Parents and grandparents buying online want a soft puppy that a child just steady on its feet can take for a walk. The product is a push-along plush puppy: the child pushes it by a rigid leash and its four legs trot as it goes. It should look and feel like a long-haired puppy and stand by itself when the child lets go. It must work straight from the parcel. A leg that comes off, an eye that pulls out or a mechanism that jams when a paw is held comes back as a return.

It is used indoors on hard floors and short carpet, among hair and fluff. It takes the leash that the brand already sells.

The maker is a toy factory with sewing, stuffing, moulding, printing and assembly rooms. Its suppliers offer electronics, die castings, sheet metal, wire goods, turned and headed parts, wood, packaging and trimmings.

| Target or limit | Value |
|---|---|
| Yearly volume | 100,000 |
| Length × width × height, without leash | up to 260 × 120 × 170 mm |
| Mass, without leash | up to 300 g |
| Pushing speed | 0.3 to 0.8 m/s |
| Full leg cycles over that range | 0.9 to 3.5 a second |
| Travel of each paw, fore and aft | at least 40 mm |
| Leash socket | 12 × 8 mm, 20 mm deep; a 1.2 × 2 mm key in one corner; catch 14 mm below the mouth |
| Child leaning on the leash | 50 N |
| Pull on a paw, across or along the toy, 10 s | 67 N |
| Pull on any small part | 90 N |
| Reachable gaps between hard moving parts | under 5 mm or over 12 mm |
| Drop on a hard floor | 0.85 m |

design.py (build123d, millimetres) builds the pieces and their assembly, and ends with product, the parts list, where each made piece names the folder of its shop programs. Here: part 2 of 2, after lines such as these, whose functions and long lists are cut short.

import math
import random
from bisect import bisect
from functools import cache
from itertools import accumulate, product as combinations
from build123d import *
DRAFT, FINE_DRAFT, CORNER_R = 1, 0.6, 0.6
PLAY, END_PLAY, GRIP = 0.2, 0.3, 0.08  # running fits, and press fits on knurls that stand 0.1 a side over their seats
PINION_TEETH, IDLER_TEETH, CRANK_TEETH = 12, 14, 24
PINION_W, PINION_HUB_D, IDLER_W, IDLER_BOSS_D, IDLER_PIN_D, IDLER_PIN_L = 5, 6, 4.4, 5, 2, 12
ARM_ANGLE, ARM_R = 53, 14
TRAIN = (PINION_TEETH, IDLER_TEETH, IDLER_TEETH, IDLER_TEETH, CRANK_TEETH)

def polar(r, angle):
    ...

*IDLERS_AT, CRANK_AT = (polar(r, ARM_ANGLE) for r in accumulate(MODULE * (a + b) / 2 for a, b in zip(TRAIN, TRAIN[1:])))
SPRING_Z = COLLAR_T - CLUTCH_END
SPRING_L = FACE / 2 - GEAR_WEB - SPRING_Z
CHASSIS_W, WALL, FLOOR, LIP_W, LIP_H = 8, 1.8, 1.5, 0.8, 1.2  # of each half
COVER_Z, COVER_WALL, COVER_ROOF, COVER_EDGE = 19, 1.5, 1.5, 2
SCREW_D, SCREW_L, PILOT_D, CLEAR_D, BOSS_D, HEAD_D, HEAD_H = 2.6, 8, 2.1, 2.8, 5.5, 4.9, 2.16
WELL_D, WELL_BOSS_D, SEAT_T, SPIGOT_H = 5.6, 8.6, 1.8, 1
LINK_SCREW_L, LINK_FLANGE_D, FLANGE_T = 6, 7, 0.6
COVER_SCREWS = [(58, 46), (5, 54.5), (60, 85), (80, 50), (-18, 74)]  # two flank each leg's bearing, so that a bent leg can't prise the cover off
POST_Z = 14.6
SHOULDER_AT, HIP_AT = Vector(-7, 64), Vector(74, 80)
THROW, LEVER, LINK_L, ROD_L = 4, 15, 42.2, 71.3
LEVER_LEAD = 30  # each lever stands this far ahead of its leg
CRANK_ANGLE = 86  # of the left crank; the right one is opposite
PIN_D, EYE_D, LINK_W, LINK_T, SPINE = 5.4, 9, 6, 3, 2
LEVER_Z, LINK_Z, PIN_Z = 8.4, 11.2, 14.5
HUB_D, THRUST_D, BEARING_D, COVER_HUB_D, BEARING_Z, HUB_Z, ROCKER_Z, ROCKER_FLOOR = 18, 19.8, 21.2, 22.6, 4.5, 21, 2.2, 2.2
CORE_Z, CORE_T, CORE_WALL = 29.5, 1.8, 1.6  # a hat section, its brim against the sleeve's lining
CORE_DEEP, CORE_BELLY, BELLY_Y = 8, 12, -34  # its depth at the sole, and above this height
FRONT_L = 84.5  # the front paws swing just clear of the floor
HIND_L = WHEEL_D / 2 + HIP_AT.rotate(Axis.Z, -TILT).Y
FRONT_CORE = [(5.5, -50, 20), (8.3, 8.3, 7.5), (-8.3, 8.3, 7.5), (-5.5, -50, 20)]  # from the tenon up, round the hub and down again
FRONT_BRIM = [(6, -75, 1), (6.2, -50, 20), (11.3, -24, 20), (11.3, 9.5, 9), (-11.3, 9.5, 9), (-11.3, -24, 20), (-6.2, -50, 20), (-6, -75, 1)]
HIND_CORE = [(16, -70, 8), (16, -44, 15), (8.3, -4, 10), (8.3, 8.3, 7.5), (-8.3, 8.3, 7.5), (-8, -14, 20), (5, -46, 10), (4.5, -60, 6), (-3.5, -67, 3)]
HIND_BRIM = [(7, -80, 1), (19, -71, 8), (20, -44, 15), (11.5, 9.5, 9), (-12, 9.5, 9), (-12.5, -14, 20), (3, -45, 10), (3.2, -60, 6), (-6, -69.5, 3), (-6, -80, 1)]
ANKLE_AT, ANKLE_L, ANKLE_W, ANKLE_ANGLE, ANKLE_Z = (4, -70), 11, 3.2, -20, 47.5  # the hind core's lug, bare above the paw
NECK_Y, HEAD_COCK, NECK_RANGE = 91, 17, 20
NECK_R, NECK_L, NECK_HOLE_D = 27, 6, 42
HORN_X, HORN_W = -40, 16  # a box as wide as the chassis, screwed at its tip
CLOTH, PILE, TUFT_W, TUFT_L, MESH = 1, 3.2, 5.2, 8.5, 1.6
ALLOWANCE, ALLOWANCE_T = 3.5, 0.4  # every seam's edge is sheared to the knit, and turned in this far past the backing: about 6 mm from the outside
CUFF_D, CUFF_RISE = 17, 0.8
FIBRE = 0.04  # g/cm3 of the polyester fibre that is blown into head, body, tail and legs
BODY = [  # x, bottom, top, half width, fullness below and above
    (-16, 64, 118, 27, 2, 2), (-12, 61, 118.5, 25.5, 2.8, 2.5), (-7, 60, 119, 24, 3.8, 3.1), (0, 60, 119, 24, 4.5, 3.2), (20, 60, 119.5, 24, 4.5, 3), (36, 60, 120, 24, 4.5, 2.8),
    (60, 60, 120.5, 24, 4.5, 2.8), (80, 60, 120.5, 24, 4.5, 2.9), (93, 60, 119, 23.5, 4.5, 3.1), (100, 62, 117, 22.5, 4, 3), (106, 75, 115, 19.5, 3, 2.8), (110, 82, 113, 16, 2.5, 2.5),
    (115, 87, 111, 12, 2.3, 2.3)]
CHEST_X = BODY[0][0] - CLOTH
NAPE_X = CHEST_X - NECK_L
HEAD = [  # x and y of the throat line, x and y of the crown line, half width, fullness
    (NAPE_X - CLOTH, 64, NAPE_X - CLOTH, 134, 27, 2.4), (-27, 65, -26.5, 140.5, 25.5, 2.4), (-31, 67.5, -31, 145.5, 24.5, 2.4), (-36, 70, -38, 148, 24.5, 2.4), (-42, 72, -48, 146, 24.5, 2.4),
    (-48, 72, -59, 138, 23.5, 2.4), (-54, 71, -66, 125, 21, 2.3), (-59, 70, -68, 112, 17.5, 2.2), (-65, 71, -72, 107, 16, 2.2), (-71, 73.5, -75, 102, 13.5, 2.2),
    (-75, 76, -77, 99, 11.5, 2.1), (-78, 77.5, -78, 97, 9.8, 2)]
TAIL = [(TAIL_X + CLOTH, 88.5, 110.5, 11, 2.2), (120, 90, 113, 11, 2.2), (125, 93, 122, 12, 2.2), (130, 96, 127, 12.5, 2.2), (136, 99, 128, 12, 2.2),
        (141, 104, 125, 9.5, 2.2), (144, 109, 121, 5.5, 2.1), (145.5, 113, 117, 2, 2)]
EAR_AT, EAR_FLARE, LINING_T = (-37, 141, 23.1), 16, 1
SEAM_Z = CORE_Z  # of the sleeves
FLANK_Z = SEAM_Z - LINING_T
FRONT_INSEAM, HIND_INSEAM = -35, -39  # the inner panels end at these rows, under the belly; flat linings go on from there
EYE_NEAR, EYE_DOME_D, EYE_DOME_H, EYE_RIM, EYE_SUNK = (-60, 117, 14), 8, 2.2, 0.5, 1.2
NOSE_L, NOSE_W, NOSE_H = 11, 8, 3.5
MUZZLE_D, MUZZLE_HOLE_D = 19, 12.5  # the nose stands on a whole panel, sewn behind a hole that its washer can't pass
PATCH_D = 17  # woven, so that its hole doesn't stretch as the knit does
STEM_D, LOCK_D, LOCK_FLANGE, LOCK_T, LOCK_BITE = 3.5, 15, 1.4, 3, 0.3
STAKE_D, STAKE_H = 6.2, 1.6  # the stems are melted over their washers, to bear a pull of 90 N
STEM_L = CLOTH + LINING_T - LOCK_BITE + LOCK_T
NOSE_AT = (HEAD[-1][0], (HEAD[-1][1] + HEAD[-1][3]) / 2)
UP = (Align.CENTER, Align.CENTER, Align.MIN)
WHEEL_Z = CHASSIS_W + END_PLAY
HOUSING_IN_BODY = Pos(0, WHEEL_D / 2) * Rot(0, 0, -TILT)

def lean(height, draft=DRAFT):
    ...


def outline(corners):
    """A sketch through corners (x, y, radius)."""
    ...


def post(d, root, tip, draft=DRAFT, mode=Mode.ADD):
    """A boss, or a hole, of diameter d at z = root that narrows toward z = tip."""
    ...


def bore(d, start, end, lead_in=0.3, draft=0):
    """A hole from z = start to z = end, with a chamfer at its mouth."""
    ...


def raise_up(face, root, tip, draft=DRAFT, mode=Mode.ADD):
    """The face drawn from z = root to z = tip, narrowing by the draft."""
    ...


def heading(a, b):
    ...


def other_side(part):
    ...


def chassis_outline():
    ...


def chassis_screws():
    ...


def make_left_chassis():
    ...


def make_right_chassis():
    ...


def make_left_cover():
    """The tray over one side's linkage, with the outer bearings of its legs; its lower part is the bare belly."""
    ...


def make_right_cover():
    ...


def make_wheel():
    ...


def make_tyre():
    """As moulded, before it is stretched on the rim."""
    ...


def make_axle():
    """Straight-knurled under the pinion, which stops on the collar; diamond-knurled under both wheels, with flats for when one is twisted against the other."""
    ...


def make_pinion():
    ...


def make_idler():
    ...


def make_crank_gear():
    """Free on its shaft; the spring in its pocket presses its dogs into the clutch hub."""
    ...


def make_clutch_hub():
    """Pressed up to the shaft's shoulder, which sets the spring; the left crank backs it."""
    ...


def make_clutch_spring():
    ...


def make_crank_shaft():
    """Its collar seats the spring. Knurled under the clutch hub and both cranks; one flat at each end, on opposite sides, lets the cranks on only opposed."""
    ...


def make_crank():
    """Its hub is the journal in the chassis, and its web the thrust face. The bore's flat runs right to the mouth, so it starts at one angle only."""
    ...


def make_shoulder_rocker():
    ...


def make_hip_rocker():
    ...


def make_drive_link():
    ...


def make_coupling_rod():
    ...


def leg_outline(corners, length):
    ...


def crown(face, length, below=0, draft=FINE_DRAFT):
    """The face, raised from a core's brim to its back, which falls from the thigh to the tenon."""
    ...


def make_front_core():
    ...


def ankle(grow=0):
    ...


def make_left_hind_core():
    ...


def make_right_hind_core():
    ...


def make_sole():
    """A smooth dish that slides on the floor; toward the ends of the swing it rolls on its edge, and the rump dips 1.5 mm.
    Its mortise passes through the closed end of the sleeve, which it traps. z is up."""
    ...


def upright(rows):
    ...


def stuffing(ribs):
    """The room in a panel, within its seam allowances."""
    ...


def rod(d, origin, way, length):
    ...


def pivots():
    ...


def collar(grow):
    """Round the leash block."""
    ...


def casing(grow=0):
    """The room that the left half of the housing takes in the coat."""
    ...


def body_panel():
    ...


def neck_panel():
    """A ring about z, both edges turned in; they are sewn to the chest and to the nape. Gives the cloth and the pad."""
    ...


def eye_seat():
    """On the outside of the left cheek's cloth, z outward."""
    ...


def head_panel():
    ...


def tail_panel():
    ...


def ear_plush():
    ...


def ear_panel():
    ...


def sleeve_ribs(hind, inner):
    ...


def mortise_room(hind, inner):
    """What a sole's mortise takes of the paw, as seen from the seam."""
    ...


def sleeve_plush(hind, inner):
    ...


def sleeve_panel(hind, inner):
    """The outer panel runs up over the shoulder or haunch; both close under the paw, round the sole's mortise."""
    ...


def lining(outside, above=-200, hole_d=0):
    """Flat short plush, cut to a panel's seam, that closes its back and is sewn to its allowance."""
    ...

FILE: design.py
def patch(d):
    """A round of whole cloth with a punched hole for a stem."""
    with BuildPart() as part:
        post(d, 0, -LINING_T, 0)
        bore(STEM_D, 0, -LINING_T, 0)
    return part.part


def make_muzzle():
    return patch(MUZZLE_D)


def make_backing_patch():
    return patch(PATCH_D)


def make_neck_band():
    return neck_panel()[0]


def make_left_body():
    return body_panel()[0]


def make_right_body():
    return other_side(make_left_body())


@cache
def make_left_head():
    cloth = head_panel()[0]
    with BuildPart() as head:
        add(cloth)
        with Locations(eye_seat()):
            Cylinder(STEM_D / 2, 4 * CLOTH, mode=Mode.SUBTRACT)
    return head.part


def make_right_head():
    return other_side(make_left_head())


def make_left_tail():
    return tail_panel()[0]


def make_right_tail():
    return other_side(make_left_tail())


def make_ear():
    return ear_panel()[0]


def make_ear_lining():
    return lining(ear_plush()[0])


def make_shoulder_lining():
    return lining(sleeve_plush(False, False)[0], FRONT_INSEAM + CLOTH, CUFF_D)


def make_haunch_lining():
    return lining(sleeve_plush(True, False)[0], HIND_INSEAM + CLOTH, CUFF_D)


def make_left_front_sleeve():
    return sleeve_panel(False, False)[0]


def make_right_front_sleeve():
    return other_side(make_left_front_sleeve())


def make_right_front_inseam():
    return sleeve_panel(False, True)[0]


def make_left_front_inseam():
    return other_side(make_right_front_inseam())


def make_left_hind_sleeve():
    return sleeve_panel(True, False)[0]


def make_right_hind_sleeve():
    return other_side(make_left_hind_sleeve())


def make_right_hind_inseam():
    return sleeve_panel(True, True)[0]


def make_left_hind_inseam():
    return other_side(make_right_hind_inseam())


# ---------------------------------------------------------------- fillings and face
def filling(room, *taken):
    with BuildPart() as part:
        add(room)
        for solid in taken:
            add(solid, mode=Mode.SUBTRACT)
        add(part.solids().sort_by(SortBy.VOLUME)[-1], mode=Mode.REPLACE)
    return part.part


def dimple(seat):
    """Where the fibre lies over a lock washer and its staked stem."""
    deep = STEM_L + STAKE_H + PLAY
    return Solid.make_cone(STAKE_D / 2 + 1, STAKE_D / 2 + 1 + lean(deep + 3, 56), deep + 3, seat.offset(-deep))


@cache
def make_left_head_filling():
    """Runs back through the neck band, and sits on the horn."""
    half = stuffing(HEAD)
    with BuildPart() as room:
        add([half, rod(NECK_HOLE_D - PLAY, (CHEST_X + CLOTH, NECK_Y, 0), (-1, 0, 0), 2 * NECK_L + ALLOWANCE)])
        Box(400, 400, 100, align=UP, mode=Mode.INTERSECT)
    horn = rod(math.hypot(HORN_W, 2 * CHASSIS_W), (HORN_X - HORN_W / 2 - PLAY, NECK_Y, 0), (1, 0, 0), -HORN_X)
    return filling(room.part, horn, dimple(eye_seat()), dimple(Plane((*NOSE_AT, 0), z_dir=(-1, 0, 0))))


def make_right_head_filling():
    return other_side(make_left_head_filling())


@cache
def make_left_body_filling():
    """Pads the back, the flank and the rump, and stands the tail up."""
    chassis = Solid.extrude(HOUSING_IN_BODY * chassis_outline(), (0, 0, CHASSIS_W))
    return filling(stuffing(upright(BODY)), casing(), chassis, collar(CLOTH), *(rod(COVER_HUB_D + PLAY, p, (0, 0, 1), FLANK_Z) for p in pivots()))


def make_right_body_filling():
    return other_side(make_left_body_filling())


def make_tail_filling():
    half = stuffing(upright(TAIL))
    with BuildPart() as whole:
        add(half)
        mirror(about=Plane.XY)
    return whole.part


@cache
def leg_filling(hind):
    """Over the core, in the outer panel."""
    corners, brim, length = (HIND_CORE, HIND_BRIM, HIND_L) if hind else (FRONT_CORE, FRONT_BRIM, FRONT_L)
    core = [Pos(0, 0, -CORE_Z) * crown(leg_outline(corners, length), length, draft=0), Solid.extrude(outline(brim), (0, 0, CORE_T))]
    lug = [Solid.extrude(ankle(CLOTH), (0, 0, ANKLE_Z))] if hind else []
    return filling(stuffing(sleeve_ribs(hind, False)), *core, *lug, mortise_room(hind, False))


@cache
def paw_filling(hind):
    """In the inner panel."""
    return filling(stuffing(sleeve_ribs(hind, True)), mortise_room(hind, True))


def make_left_front_filling():
    return leg_filling(False)


def make_right_front_filling():
    return other_side(leg_filling(False))


def make_left_hind_filling():
    return leg_filling(True)


def make_right_hind_filling():
    return other_side(leg_filling(True))


def make_left_front_paw_filling():
    return other_side(paw_filling(False))


def make_right_front_paw_filling():
    return paw_filling(False)


def make_left_hind_paw_filling():
    return other_side(paw_filling(True))


def make_right_hind_paw_filling():
    return paw_filling(True)


def stem(staked):
    """With its staked head, or straight and as much longer as the head takes."""
    if staked:
        post(STEM_D, 0, -STEM_L, FINE_DRAFT)
        post(STAKE_D, -STEM_L, -STEM_L - STAKE_H, 20)
    else:
        post(STEM_D, 0, -STEM_L - STAKE_H * ((STAKE_D - lean(STAKE_H, 20)) / (STEM_D - lean(3 * STEM_L, FINE_DRAFT))) ** 2, FINE_DRAFT)


def make_eye(staked=True):
    with BuildPart() as eye:
        with BuildSketch(Plane.XZ):
            with BuildLine():
                dome = TangentArc((0, EYE_DOME_H), (EYE_DOME_D / 2, EYE_RIM), tangent=(1, 0))
                Polyline(dome @ 1, (EYE_DOME_D / 2, 0), (0, 0), dome @ 0)
            make_face()
        revolve(axis=Axis.Z)
        stem(staked)
    return eye.part


def make_nose(staked=True):
    with BuildPart() as nose:
        raise_up(outline([(-NOSE_L * 0.75, NOSE_W / 2, 2.8), (0, -NOSE_W * 0.75, 2.8), (NOSE_L * 0.75, NOSE_W / 2, 2.8)]), 0, NOSE_H, 0)
        fillet(nose.faces().sort_by(Axis.Z)[-1].edges(), 1.8)
        stem(staked)
    return nose.part


def make_lock_washer():
    """Behind the cloth and its patch, under the staked stem of an eye or the nose; its edge toward the cloth is square."""
    with BuildPart() as washer:
        post(LOCK_D, 0, LOCK_FLANGE, 0)
        post(STEM_D + 3, LOCK_FLANGE, LOCK_T)
        bore(STEM_D + PLAY, 0, LOCK_T)
    return washer.part


# ---------------------------------------------------------------- bought parts
def screw(length, flange_d=0):
    """A cross-recessed pan head screw for plastics, plain or with a washer head."""
    with BuildPart() as part:
        post(HEAD_D, 0, HEAD_H, 0)
        chamfer(part.edges().filter_by(GeomType.CIRCLE).sort_by(Axis.Z)[-1], 0.8)
        if flange_d:
            post(flange_d, 0, FLANGE_T, 0)
        post(SCREW_D, 0, 1 - length, 0)
        post(SCREW_D, 1 - length, -length, 25)
        with Locations((0, 0, HEAD_H)):
            for angle in (0, 90):
                Box(2.6, 0.6, 2.4, rotation=(0, 0, angle), mode=Mode.SUBTRACT)
    return part.part


def make_screw():
    return screw(SCREW_L)


def make_link_screw():
    return screw(LINK_SCREW_L, LINK_FLANGE_D)


def make_idler_pin():
    with BuildPart() as pin:
        Cylinder(IDLER_PIN_D / 2, IDLER_PIN_L, align=UP)
        chamfer(pin.edges().filter_by(GeomType.CIRCLE), 0.2)
    return pin.part


# ---------------------------------------------------------------- the pose
def knee(pivot, pin, length):
    """Where a link of this length from pin meets the lever below pivot."""
    far = (pin - pivot).length
    spread = math.degrees(math.acos((LEVER ** 2 + far ** 2 - length ** 2) / (2 * LEVER * far)))
    return min((pivot + polar(LEVER, heading(pivot, pin) + way * spread) for way in (1, -1)), key=lambda p: p.Y)


def linkage(crank):
    """One side's four pins: on the crank, below and above the shoulder, below the hip."""
    pin = CRANK_AT + polar(THROW, crank)
    below = knee(SHOULDER_AT, pin, LINK_L)
    above = SHOULDER_AT * 2 - below
    return pin, below, above, knee(HIP_AT, above, ROD_L)


def stroke(pin, pivot):
    """The least and the most heading of a lever, over a turn of the crank."""
    headings = [heading(pivot, linkage(angle)[pin]) for angle in range(360)]
    return min(headings), max(headings)


if __name__ == "__main__":
    side_view = Rot(90, 0, 0)
    housing = side_view * HOUSING_IN_BODY
    over, about = Rot(180, 0, 0), Rot(0, 180, 0)
    hands = (Location(), over)  # a symmetric piece is turned over for the right side
    cranks = (CRANK_ANGLE, CRANK_ANGLE + 180)
    pins = [linkage(angle) for angle in cranks]

    def toward(a, b):
        return housing * Pos(a) * Rot(0, 0, heading(a, b))

    shoulders, hips = [toward(SHOULDER_AT, p[1]) for p in pins], [toward(HIP_AT, p[3]) for p in pins]
    front_left, front_right, hind_left, hind_right = (lever * Rot(0, 0, 90 + LEVER_LEAD) for lever in shoulders + hips)
    legs = (front_left, front_right * about, hind_left, hind_right * about)
    out, back = Pos(0, 0, SEAM_Z), Pos(0, 0, -SEAM_Z)
    crank_gear = housing * Pos(CRANK_AT) * Rot(0, 0, ARM_ANGLE)
    crank_shaft = housing * Pos(CRANK_AT) * Rot(0, 0, CRANK_ANGLE)
    head = side_view * Pos(0, NECK_Y) * Rot(-HEAD_COCK, 0, 0) * Pos(0, -NECK_Y)
    ears = [head * Pos(*EAR_AT[:2]) * hand * Pos(0, 0, EAR_AT[2]) * Rot(-EAR_FLARE, 0, 0) for hand in (Location(), about)]
    seat = eye_seat()
    eyes = [head * Plane(seat.origin + Vector(0, 0, (way - 1) * seat.origin.Z), z_dir=(seat.z_dir.X, seat.z_dir.Y, way * seat.z_dir.Z)).location for way in (1, -1)]
    nose = head * Pos(*NOSE_AT) * Rot(0, -90, 0)
    wheel, tyre, idler, idler_pin, crank, sole = make_wheel(), make_tyre(), make_idler(), make_idler_pin(), make_crank(), make_sole()
    shoulder_rocker, hip_rocker, drive_link, coupling_rod = make_shoulder_rocker(), make_hip_rocker(), make_drive_link(), make_coupling_rod()
    plain_screw, link_screw, backing_patch = make_screw(), make_link_screw(), make_backing_patch()
    front_core, ear, eye, lock_washer = make_front_core(), make_ear(), make_eye(), make_lock_washer()
    ear_lining, shoulder_lining, haunch_lining = make_ear_lining(), make_shoulder_lining(), make_haunch_lining()
    fibre = {
        "Left head filling": make_left_head_filling(), "Right head filling": make_right_head_filling(), "Tail filling": make_tail_filling(),
        "Left body filling": make_left_body_filling(), "Right body filling": make_right_body_filling(),
        "Left front filling": make_left_front_filling(), "Right front filling": make_right_front_filling(),
        "Left hind filling": make_left_hind_filling(), "Right hind filling": make_right_hind_filling(),
        "Left front paw filling": make_left_front_paw_filling(), "Right front paw filling": make_right_front_paw_filling(),
        "Left hind paw filling": make_left_hind_paw_filling(), "Right hind paw filling": make_right_hind_paw_filling(),
    }

    assembly = Compound(children=[
        housing * make_left_chassis(),  # Left chassis-1
        housing * make_right_chassis(),  # Right chassis-1
        housing * make_left_cover(),  # Left cover-1
        housing * make_right_cover(),  # Right cover-1
        *[housing * Pos(p) * over * Pos(0, 0, SPIGOT_H + SEAT_T) * plain_screw for p in chassis_screws()],  # Screw
        *[housing * Pos(p) * hand * Pos(0, 0, POST_Z + SEAT_T) * plain_screw for hand in hands for p in COVER_SCREWS],  # Screw
        housing * make_axle(),  # Axle-1
        *[housing * hand * Pos(0, 0, WHEEL_Z) * wheel for hand in hands],  # Wheel
        *[housing * hand * Pos(0, 0, WHEEL_Z) * tyre for hand in hands],  # Tyre
        housing * Rot(0, 0, ARM_ANGLE) * make_pinion(),  # Pinion-1
        *[housing * Pos(p) * Rot(0, 0, ARM_ANGLE + (k + 1) * 180 / IDLER_TEETH) * idler for k, p in enumerate(IDLERS_AT)],  # Idler
        *[housing * Pos(p) * Pos(0, 0, -IDLER_PIN_L / 2) * idler_pin for p in IDLERS_AT],  # Idler pin
        crank_shaft * make_crank_shaft(),  # Crank shaft-1
        crank_gear * make_crank_gear(),  # Crank gear-1
        crank_gear * make_clutch_hub(),  # Clutch hub-1
        crank_shaft * Pos(0, 0, SPRING_Z) * make_clutch_spring(),  # Clutch spring-1
        *[toward(CRANK_AT, p[0]) * hand * crank for p, hand in zip(pins, hands)],  # Crank
        *[lever * hand * shoulder_rocker for lever, hand in zip(shoulders, hands)],  # Shoulder rocker
        *[lever * hand * hip_rocker for lever, hand in zip(hips, hands)],  # Hip rocker
        *[toward(p[0], p[1]) * hand * drive_link for p, hand in zip(pins, hands)],  # Drive link
        *[toward(p[2], p[3]) * hand * coupling_rod for p, hand in zip(pins, hands)],  # Coupling rod
        *[housing * Pos(p) * hand * Pos(0, 0, PIN_Z) * link_screw for four, hand in zip(pins, hands) for p in four],  # Link screw
        *[leg * front_core for leg in legs[:2]],  # Front core
        hind_left * make_left_hind_core(),  # Left hind core-1
        hind_right * make_right_hind_core(),  # Right hind core-1
        *[leg * Pos(0, -length, CORE_Z + CORE_DEEP / 2) * Rot(-90, 0, 0) * sole for leg, length in zip(legs, (FRONT_L, FRONT_L, HIND_L, HIND_L))],  # Sole
        side_view * make_left_body(),  # Left body-1
        side_view * make_right_body(),  # Right body-1
        side_view * fibre["Left body filling"],  # Left body filling-1
        side_view * fibre["Right body filling"],  # Right body filling-1
        side_view * make_left_tail(),  # Left tail-1
        side_view * make_right_tail(),  # Right tail-1
        side_view * fibre["Tail filling"],  # Tail filling-1
        front_left * out * make_left_front_sleeve(),  # Left front sleeve-1
        front_left * out * make_left_front_inseam(),  # Left front inseam-1
        front_right * back * make_right_front_sleeve(),  # Right front sleeve-1
        front_right * back * make_right_front_inseam(),  # Right front inseam-1
        hind_left * out * make_left_hind_sleeve(),  # Left hind sleeve-1
        hind_left * out * make_left_hind_inseam(),  # Left hind inseam-1
        hind_right * back * make_right_hind_sleeve(),  # Right hind sleeve-1
        hind_right * back * make_right_hind_inseam(),  # Right hind inseam-1
        front_left * out * fibre["Left front filling"],  # Left front filling-1
        front_left * out * fibre["Left front paw filling"],  # Left front paw filling-1
        front_right * back * fibre["Right front filling"],  # Right front filling-1
        front_right * back * fibre["Right front paw filling"],  # Right front paw filling-1
        hind_left * out * fibre["Left hind filling"],  # Left hind filling-1
        hind_left * out * fibre["Left hind paw filling"],  # Left hind paw filling-1
        hind_right * back * fibre["Right hind filling"],  # Right hind filling-1
        hind_right * back * fibre["Right hind paw filling"],  # Right hind paw filling-1
        *[place * shoulder_lining for place in (front_left * out, front_right * back * Pos(0, 0, LINING_T))],  # Shoulder lining
        *[place * haunch_lining for place in (hind_left * out, hind_right * back * Pos(0, 0, LINING_T))],  # Haunch lining
        side_view * Pos(NAPE_X, NECK_Y) * Rot(0, 90, 0) * make_neck_band(),  # Neck band-1
        head * make_left_head(),  # Left head-1
        head * make_right_head(),  # Right head-1
        head * fibre["Left head filling"],  # Left head filling-1
        head * fibre["Right head filling"],  # Right head filling-1
        *[place * ear for place in ears],  # Ear
        *[place * ear_lining for place in ears],  # Ear lining
        *[place * eye for place in eyes],  # Eye
        nose * make_nose(),  # Nose-1
        nose * make_muzzle(),  # Muzzle-1
        *[place * Pos(0, 0, -CLOTH) * backing_patch for place in (*eyes, nose)],  # Backing patch
        *[place * Pos(0, 0, LOCK_BITE - CLOTH - LINING_T) * over * lock_washer for place in (*eyes, nose)],  # Lock washer
    ])

    BEIGE, IVORY, BLACK = "#b5b093 plastic", "#efece0 plastic", "#141210 plastic"
    PANELS = ("body", "head", "tail", "front sleeve", "front inseam", "hind sleeve", "hind inseam")
    MADE = {
        ("ABS", BEIGE): ["Left chassis", "Right chassis", "Left cover", "Right cover", "Wheel", "Front core", "Left hind core", "Right hind core"],
        ("ABS", "#d3cfbd plastic"): ["Sole"],
        ("ABS", BLACK): ["Eye", "Nose"],
        ("TPE", "#bcb694 plastic"): ["Tyre"],
        ("acetal (POM)", IVORY): ["Pinion", "Idler", "Crank gear", "Clutch hub", "Crank", "Shoulder rocker", "Hip rocker", "Drive link", "Coupling rod"],
        ("PA6", IVORY): ["Lock washer"],
        ("cold-heading steel C10C", "nickel"): ["Axle", "Crank shaft"],
        ("spring steel", "steel"): ["Clutch spring"],
        ("fabric", "#f1efe4 fabric"): ["Ear", "Ear lining", "Shoulder lining", "Haunch lining", "Neck band", "Muzzle", "Backing patch",
                                       *(f"{side} {part}" for side in ("Left", "Right") for part in PANELS)],
    }

    def charge(name):
        grams = round(FIBRE * fibre[name].volume / 1000, 1)
        return {"bought": f"loose polyester fibre, {grams} g from the bale for the {name.lower()}", "material": "polyester fibre", "finish": "#f1efe4 fabric", "grams": grams}

    def copies(name, *numbers):
        return [f"{name}-{k}" for k in numbers]

    def place(at, z=0):
        return list((housing * Pos(at) * Pos(0, 0, z)).position)

    def hinge(name, on, moves, at, z=0, **more):
        return {"name": name, "type": "hinge", "on": on, "moves": moves, "at": place(at, z), "axis": LEFT, **more}

    def swing(k, pin, pivot):
        least, most = (end - heading(pivot, pins[k][pin]) for end in stroke(pin, pivot))
        return [math.floor(100 * least) / 100, math.ceil(100 * most) / 100]

    def put(names, way=None, travel=30):
        return {"put": names if isinstance(names, list) else [names], **({"from": list(way), "travel": travel} if way else {})}

    def pointing(location, way=(0, 0, 1)):
        return list((location * Pos(way)).position - location.position)

    LEFT, RIGHT, FORE, REAR = [0, -1, 0], [0, 1, 0], [-1, 0, 0], [1, 0, 0]
    SIDES = ((0, "Left", "left", LEFT, RIGHT), (1, "Right", "right", RIGHT, LEFT))
    LINK_MID = LINK_Z + LINK_T / 2
    bodies = {
        "frame": ["Left chassis-1", "Right chassis-1"],
        "wheels": ["Axle-1", "Pinion-1", *copies("Wheel", 1, 2), *copies("Tyre", 1, 2)],
        **{f"idler {k}": [f"Idler-{k}"] for k in (1, 2, 3)},
        "crank": ["Crank shaft-1", "Crank gear-1", "Clutch hub-1", "Clutch spring-1", *copies("Crank", 1, 2), *copies("Link screw", 1, 5)],
        "head": ["Left head-1", "Right head-1", "Left head filling-1", "Right head filling-1", "Muzzle-1", "Nose-1", *copies("Eye", 1, 2),
                 *copies("Backing patch", 1, 2, 3), *copies("Lock washer", 1, 2, 3), *copies("Ear", 1, 2), *copies("Ear lining", 1, 2)],
    }
    joints = [
        hinge("wheels", "frame", "wheels", (0, 0)),
        *[hinge(f"idler {k + 1}", "frame", f"idler {k + 1}", at) for k, at in enumerate(IDLERS_AT)],
        hinge("crank", "frame", "crank", CRANK_AT),
        {"name": "neck", "type": "hinge", "on": "frame", "moves": "head", "at": [NAPE_X + NECK_L / 2, 0, NECK_Y], "axis": [1, 0, 0],
         "range": [HEAD_COCK - NECK_RANGE, HEAD_COCK + NECK_RANGE], "flexes": "Neck band-1"},
    ]
    joins = [
        ["Pinion-1", "Axle-1", "press"], ["Clutch hub-1", "Crank shaft-1", "press"],
        *[[f"Left {part}-1", f"Right {part}-1", "sew"] for part in ("body", "head", "tail")],
        ["Nose-1", "Lock washer-3", "stake"], ["Nose-1", "Muzzle-1", "glue"], ["Backing patch-3", "Muzzle-1", "sew"],
    ]
    loops, slings, wheels, linkages, coat, paws, cheeks, flaps = [], [], [], [], [], [], [], []
    for k, Side, side, outside, inside in SIDES:
        n, z = k + 1, -outside[1]
        front, hind, flank = f"{side} front leg", f"{side} hind leg", f"{Side} body-1"
        limbs = (("front", f"Front core-{n}", f"Shoulder rocker-{n}", f"Shoulder lining-{n}", n, legs[k]),
                 ("hind", f"{Side} hind core-1", f"Hip rocker-{n}", f"Haunch lining-{n}", n + 2, legs[k + 2]))
        bodies |= {front: copies("Link screw", 4 * k + 2, 4 * k + 3), hind: [f"Link screw-{4 * k + 4}"], f"{side} link": [f"Drive link-{n}"], f"{side} rod": [f"Coupling rod-{n}"]}
        joints += [
            hinge(f"{side} shoulder", "frame", front, SHOULDER_AT, z * COVER_Z, range=swing(k, 1, SHOULDER_AT)),
            hinge(f"{side} hip", "frame", hind, HIP_AT, z * COVER_Z, range=swing(k, 3, HIP_AT)),
            hinge(f"{side} crank pin", "crank", f"{side} link", pins[k][0], z * LINK_MID),
            hinge(f"{side} rod pin", front, f"{side} rod", pins[k][2], z * LINK_MID),
        ]
        loops += [{"between": [f"{side} link", front], "at": place(pins[k][1], z * LINK_MID), "axis": LEFT},
                  {"between": [f"{side} rod", hind], "at": place(pins[k][3], z * LINK_MID), "axis": LEFT}]
        joins += [
            [f"Wheel-{n}", "Axle-1", "press"], [f"Tyre-{n}", f"Wheel-{n}", "press"], [f"Crank-{n}", "Crank shaft-1", "press"],
            [flank, f"{Side} chassis-1", "glue"], [flank, f"{Side} cover-1", "glue"], [f"{Side} tail-1", flank, "sew"],
            ["Neck band-1", flank, "sew"], ["Neck band-1", f"{Side} head-1", "sew"], ["Muzzle-1", f"{Side} head-1", "sew"],
            [f"Eye-{n}", f"Lock washer-{n}", "stake"], [f"Backing patch-{n}", f"{Side} head-1", "glue"],
            [f"Ear-{n}", f"Ear lining-{n}", "sew"], [f"Ear lining-{n}", f"{Side} head-1", "sew"],
        ]
        wheels += [{"group": f"{side} wheel", "steps": [put(f"Wheel-{n}"), put(f"Tyre-{n}", outside, 12)]}, put(f"@{side} wheel", outside, 15), put(f"Crank-{n}", outside, 15)]
        linkages += [
            put([f"Shoulder rocker-{n}", f"Hip rocker-{n}"], outside, 35), put([f"Drive link-{n}", f"Coupling rod-{n}"], outside, 35),
            put(copies("Link screw", *range(4 * k + 1, 4 * k + 5)), outside), put(f"{Side} cover-1", outside, 35),
            put(copies("Screw", *(len(chassis_screws()) + k * len(COVER_SCREWS) + i + 1 for i in range(len(COVER_SCREWS)))), outside),
        ]
        coat += [put(f"{Side} body filling-1", outside, 45), put(flank, outside, 45)]
        for end, core, lever, flat, number, leg in limbs:
            sleeve, inseam, outer, inner = (f"{Side} {end} {part}-1" for part in ("sleeve", "inseam", "filling", "paw filling"))
            pad, name = f"Sole-{number}", f"{side} {end} leg"
            bodies[name] += [lever, core, pad, sleeve, inseam, flat, outer, inner]
            # The lining is sewn to the flank's cuff round its hole, and glued to the core's brim well below it; between the two it folds
            slings += [[flat, "frame", name]]
            joins += [[core, lever, "snap"], [pad, core, "glue"], [flat, core, "glue"], [sleeve, pad, "glue"], [inseam, pad, "glue"],
                      [sleeve, inseam, "sew"], [sleeve, flat, "sew"], [inseam, flat, "sew"], [flat, flank, "sew"]]
            paws += [
                {"group": name, "steps": [put(core), put(outer, outside), put(sleeve, outside), put(inner, inside), put(inseam, inside), put(flat, inside),
                                          put(pad, pointing(leg, (0, -1, 0)), 15)]},
                put(f"@{name}", outside, 45),
            ]
        inward = pointing(eyes[k], (0, 0, -1))
        cheeks += [
            {"group": f"{side} cheek", "steps": [put(f"{Side} head-1"), put(f"Backing patch-{n}", inward, 8), put(f"Lock washer-{n}", inward, 8), put(f"Eye-{n}", pointing(eyes[k]), 15)]},
            put(f"@{side} cheek", pointing(head, (0, 0, z)), 50),
        ]
        flaps += [{"group": f"{side} ear", "steps": [put(f"Ear lining-{n}"), put(f"Ear-{n}", pointing(ears[k]), 15)]}, put(f"@{side} ear", pointing(ears[k]), 30)]
    order = [
        put("Left chassis-1"),
        {"group": "axle", "steps": [put("Axle-1"), put("Pinion-1", LEFT, 20)]},
        {"group": "clutch", "steps": [put("Crank shaft-1"), put("Clutch spring-1", LEFT, 20), put("Crank gear-1", LEFT, 20), put("Clutch hub-1", LEFT, 15)]},
        put("@axle", RIGHT), put(copies("Idler pin", 1, 2, 3), RIGHT), *[put(f"Idler-{k}", RIGHT) for k in (1, 2, 3)], put("@clutch", RIGHT),
        put("Right chassis-1", RIGHT), put(copies("Screw", *range(1, len(chassis_screws()) + 1)), RIGHT),
        # Both wheels and both cranks are pressed on while an anvil still reaches each shaft's far end
        *wheels, *linkages,
        *coat, *paws,
        {"group": "tail", "steps": [put("Tail filling-1"), put("Left tail-1", LEFT, 20), put("Right tail-1", RIGHT, 20)]}, put("@tail", REAR, 20),
        {"group": "head", "steps": [
            put("Left head filling-1"), put("Right head filling-1", pointing(head, (0, 0, -1))),
            {"group": "muzzle", "steps": [put("Muzzle-1"), put("Backing patch-3", REAR, 8), put("Lock washer-3", REAR, 8), put("Nose-1", FORE, 15)]}, put("@muzzle", FORE, 15),
            *cheeks, put("Neck band-1", REAR, 15), *flaps]},
        put("@head", FORE, 50),
    ]
    gears = ["Pinion-1", *copies("Idler", 1, 2, 3), "Crank gear-1"]
    shafts = ["wheels", "idler 1", "idler 2", "idler 3", "crank"]

    product = {
        "name": "Walking plush puppy",
        "yearly": 100000,
        "pieces": {
            **{name: {"folder": name.lower().replace(" ", "_"), "material": material, "finish": finish, **({"set": True} if name in ("Eye", "Nose") else {})}
               for (material, finish), names in MADE.items() for name in names},
            "Screw": {"bought": "TAPPING 2.6x8"},
            **{name: charge(name) for name in fibre},
            "Link screw": {"bought": f"washer-head screw for plastics {SCREW_D} x {LINK_SCREW_L}, washer {LINK_FLANGE_D}", "material": "steel", "finish": "nickel", "grams": 0.5,
                           "threads": [{"male": True, "d": SCREW_D, "pitch": -1.17, "from": [0, 0, 0], "to": [0, 0, -LINK_SCREW_L]}]},
            "Idler pin": {"bought": "ISO2338 2x12"},
        },
        "bodies": bodies,
        "joins": joins,
        "joints": joints,
        "loops": loops,
        "slings": slings,
        "couples": [{"follows": shafts[k + 1], "drive": shafts[k], "ratio": -TRAIN[k] / TRAIN[k + 1], "between": [gears[k + 1], gears[k]]} for k in range(4)],
        "springs": [{"copy": "Clutch spring-1", "from": ["crank", place(CRANK_AT, SPRING_Z)], "to": ["crank", place(CRANK_AT, SPRING_Z + SPRING_L)]}],
        # It has no motor, cell or wire: the push on the leash is its only drive
        "rolls": {"along": [-1, 0, 0], "wheels": [["wheels", "Tyre-1", "Tyre-2"]], "driven_by": "wheels"},
        "order": order,
        "show": [{"move": {"wheels": 1440}, "seconds": 4, "steady": True}, {"move": {"neck": HEAD_COCK + NECK_RANGE - 3}, "seconds": 1}, {"move": {"neck": 0}, "seconds": 1}],
        "carries": [{"on": ["Left chassis-1", "Right chassis-1"], "newtons": 50}],  # a child leaning on the leash
        "spec": {
            "size": [230, None, 152],
            "grams": 240,
            "loads": [
                *[{"on": f"Sole-{k}", "newtons": 67, "way": way} for k in (1, 3) for way in (LEFT, REAR)],  # a toy's test pull across a limb, for 10 seconds
                *[{"on": name, "newtons": 90, "way": way} for name, way in (("Wheel-1", LEFT), ("Nose-1", FORE), ("Eye-1", pointing(eyes[0])))],  # the pull that a toy's small parts must bear
            ],
        },
    }
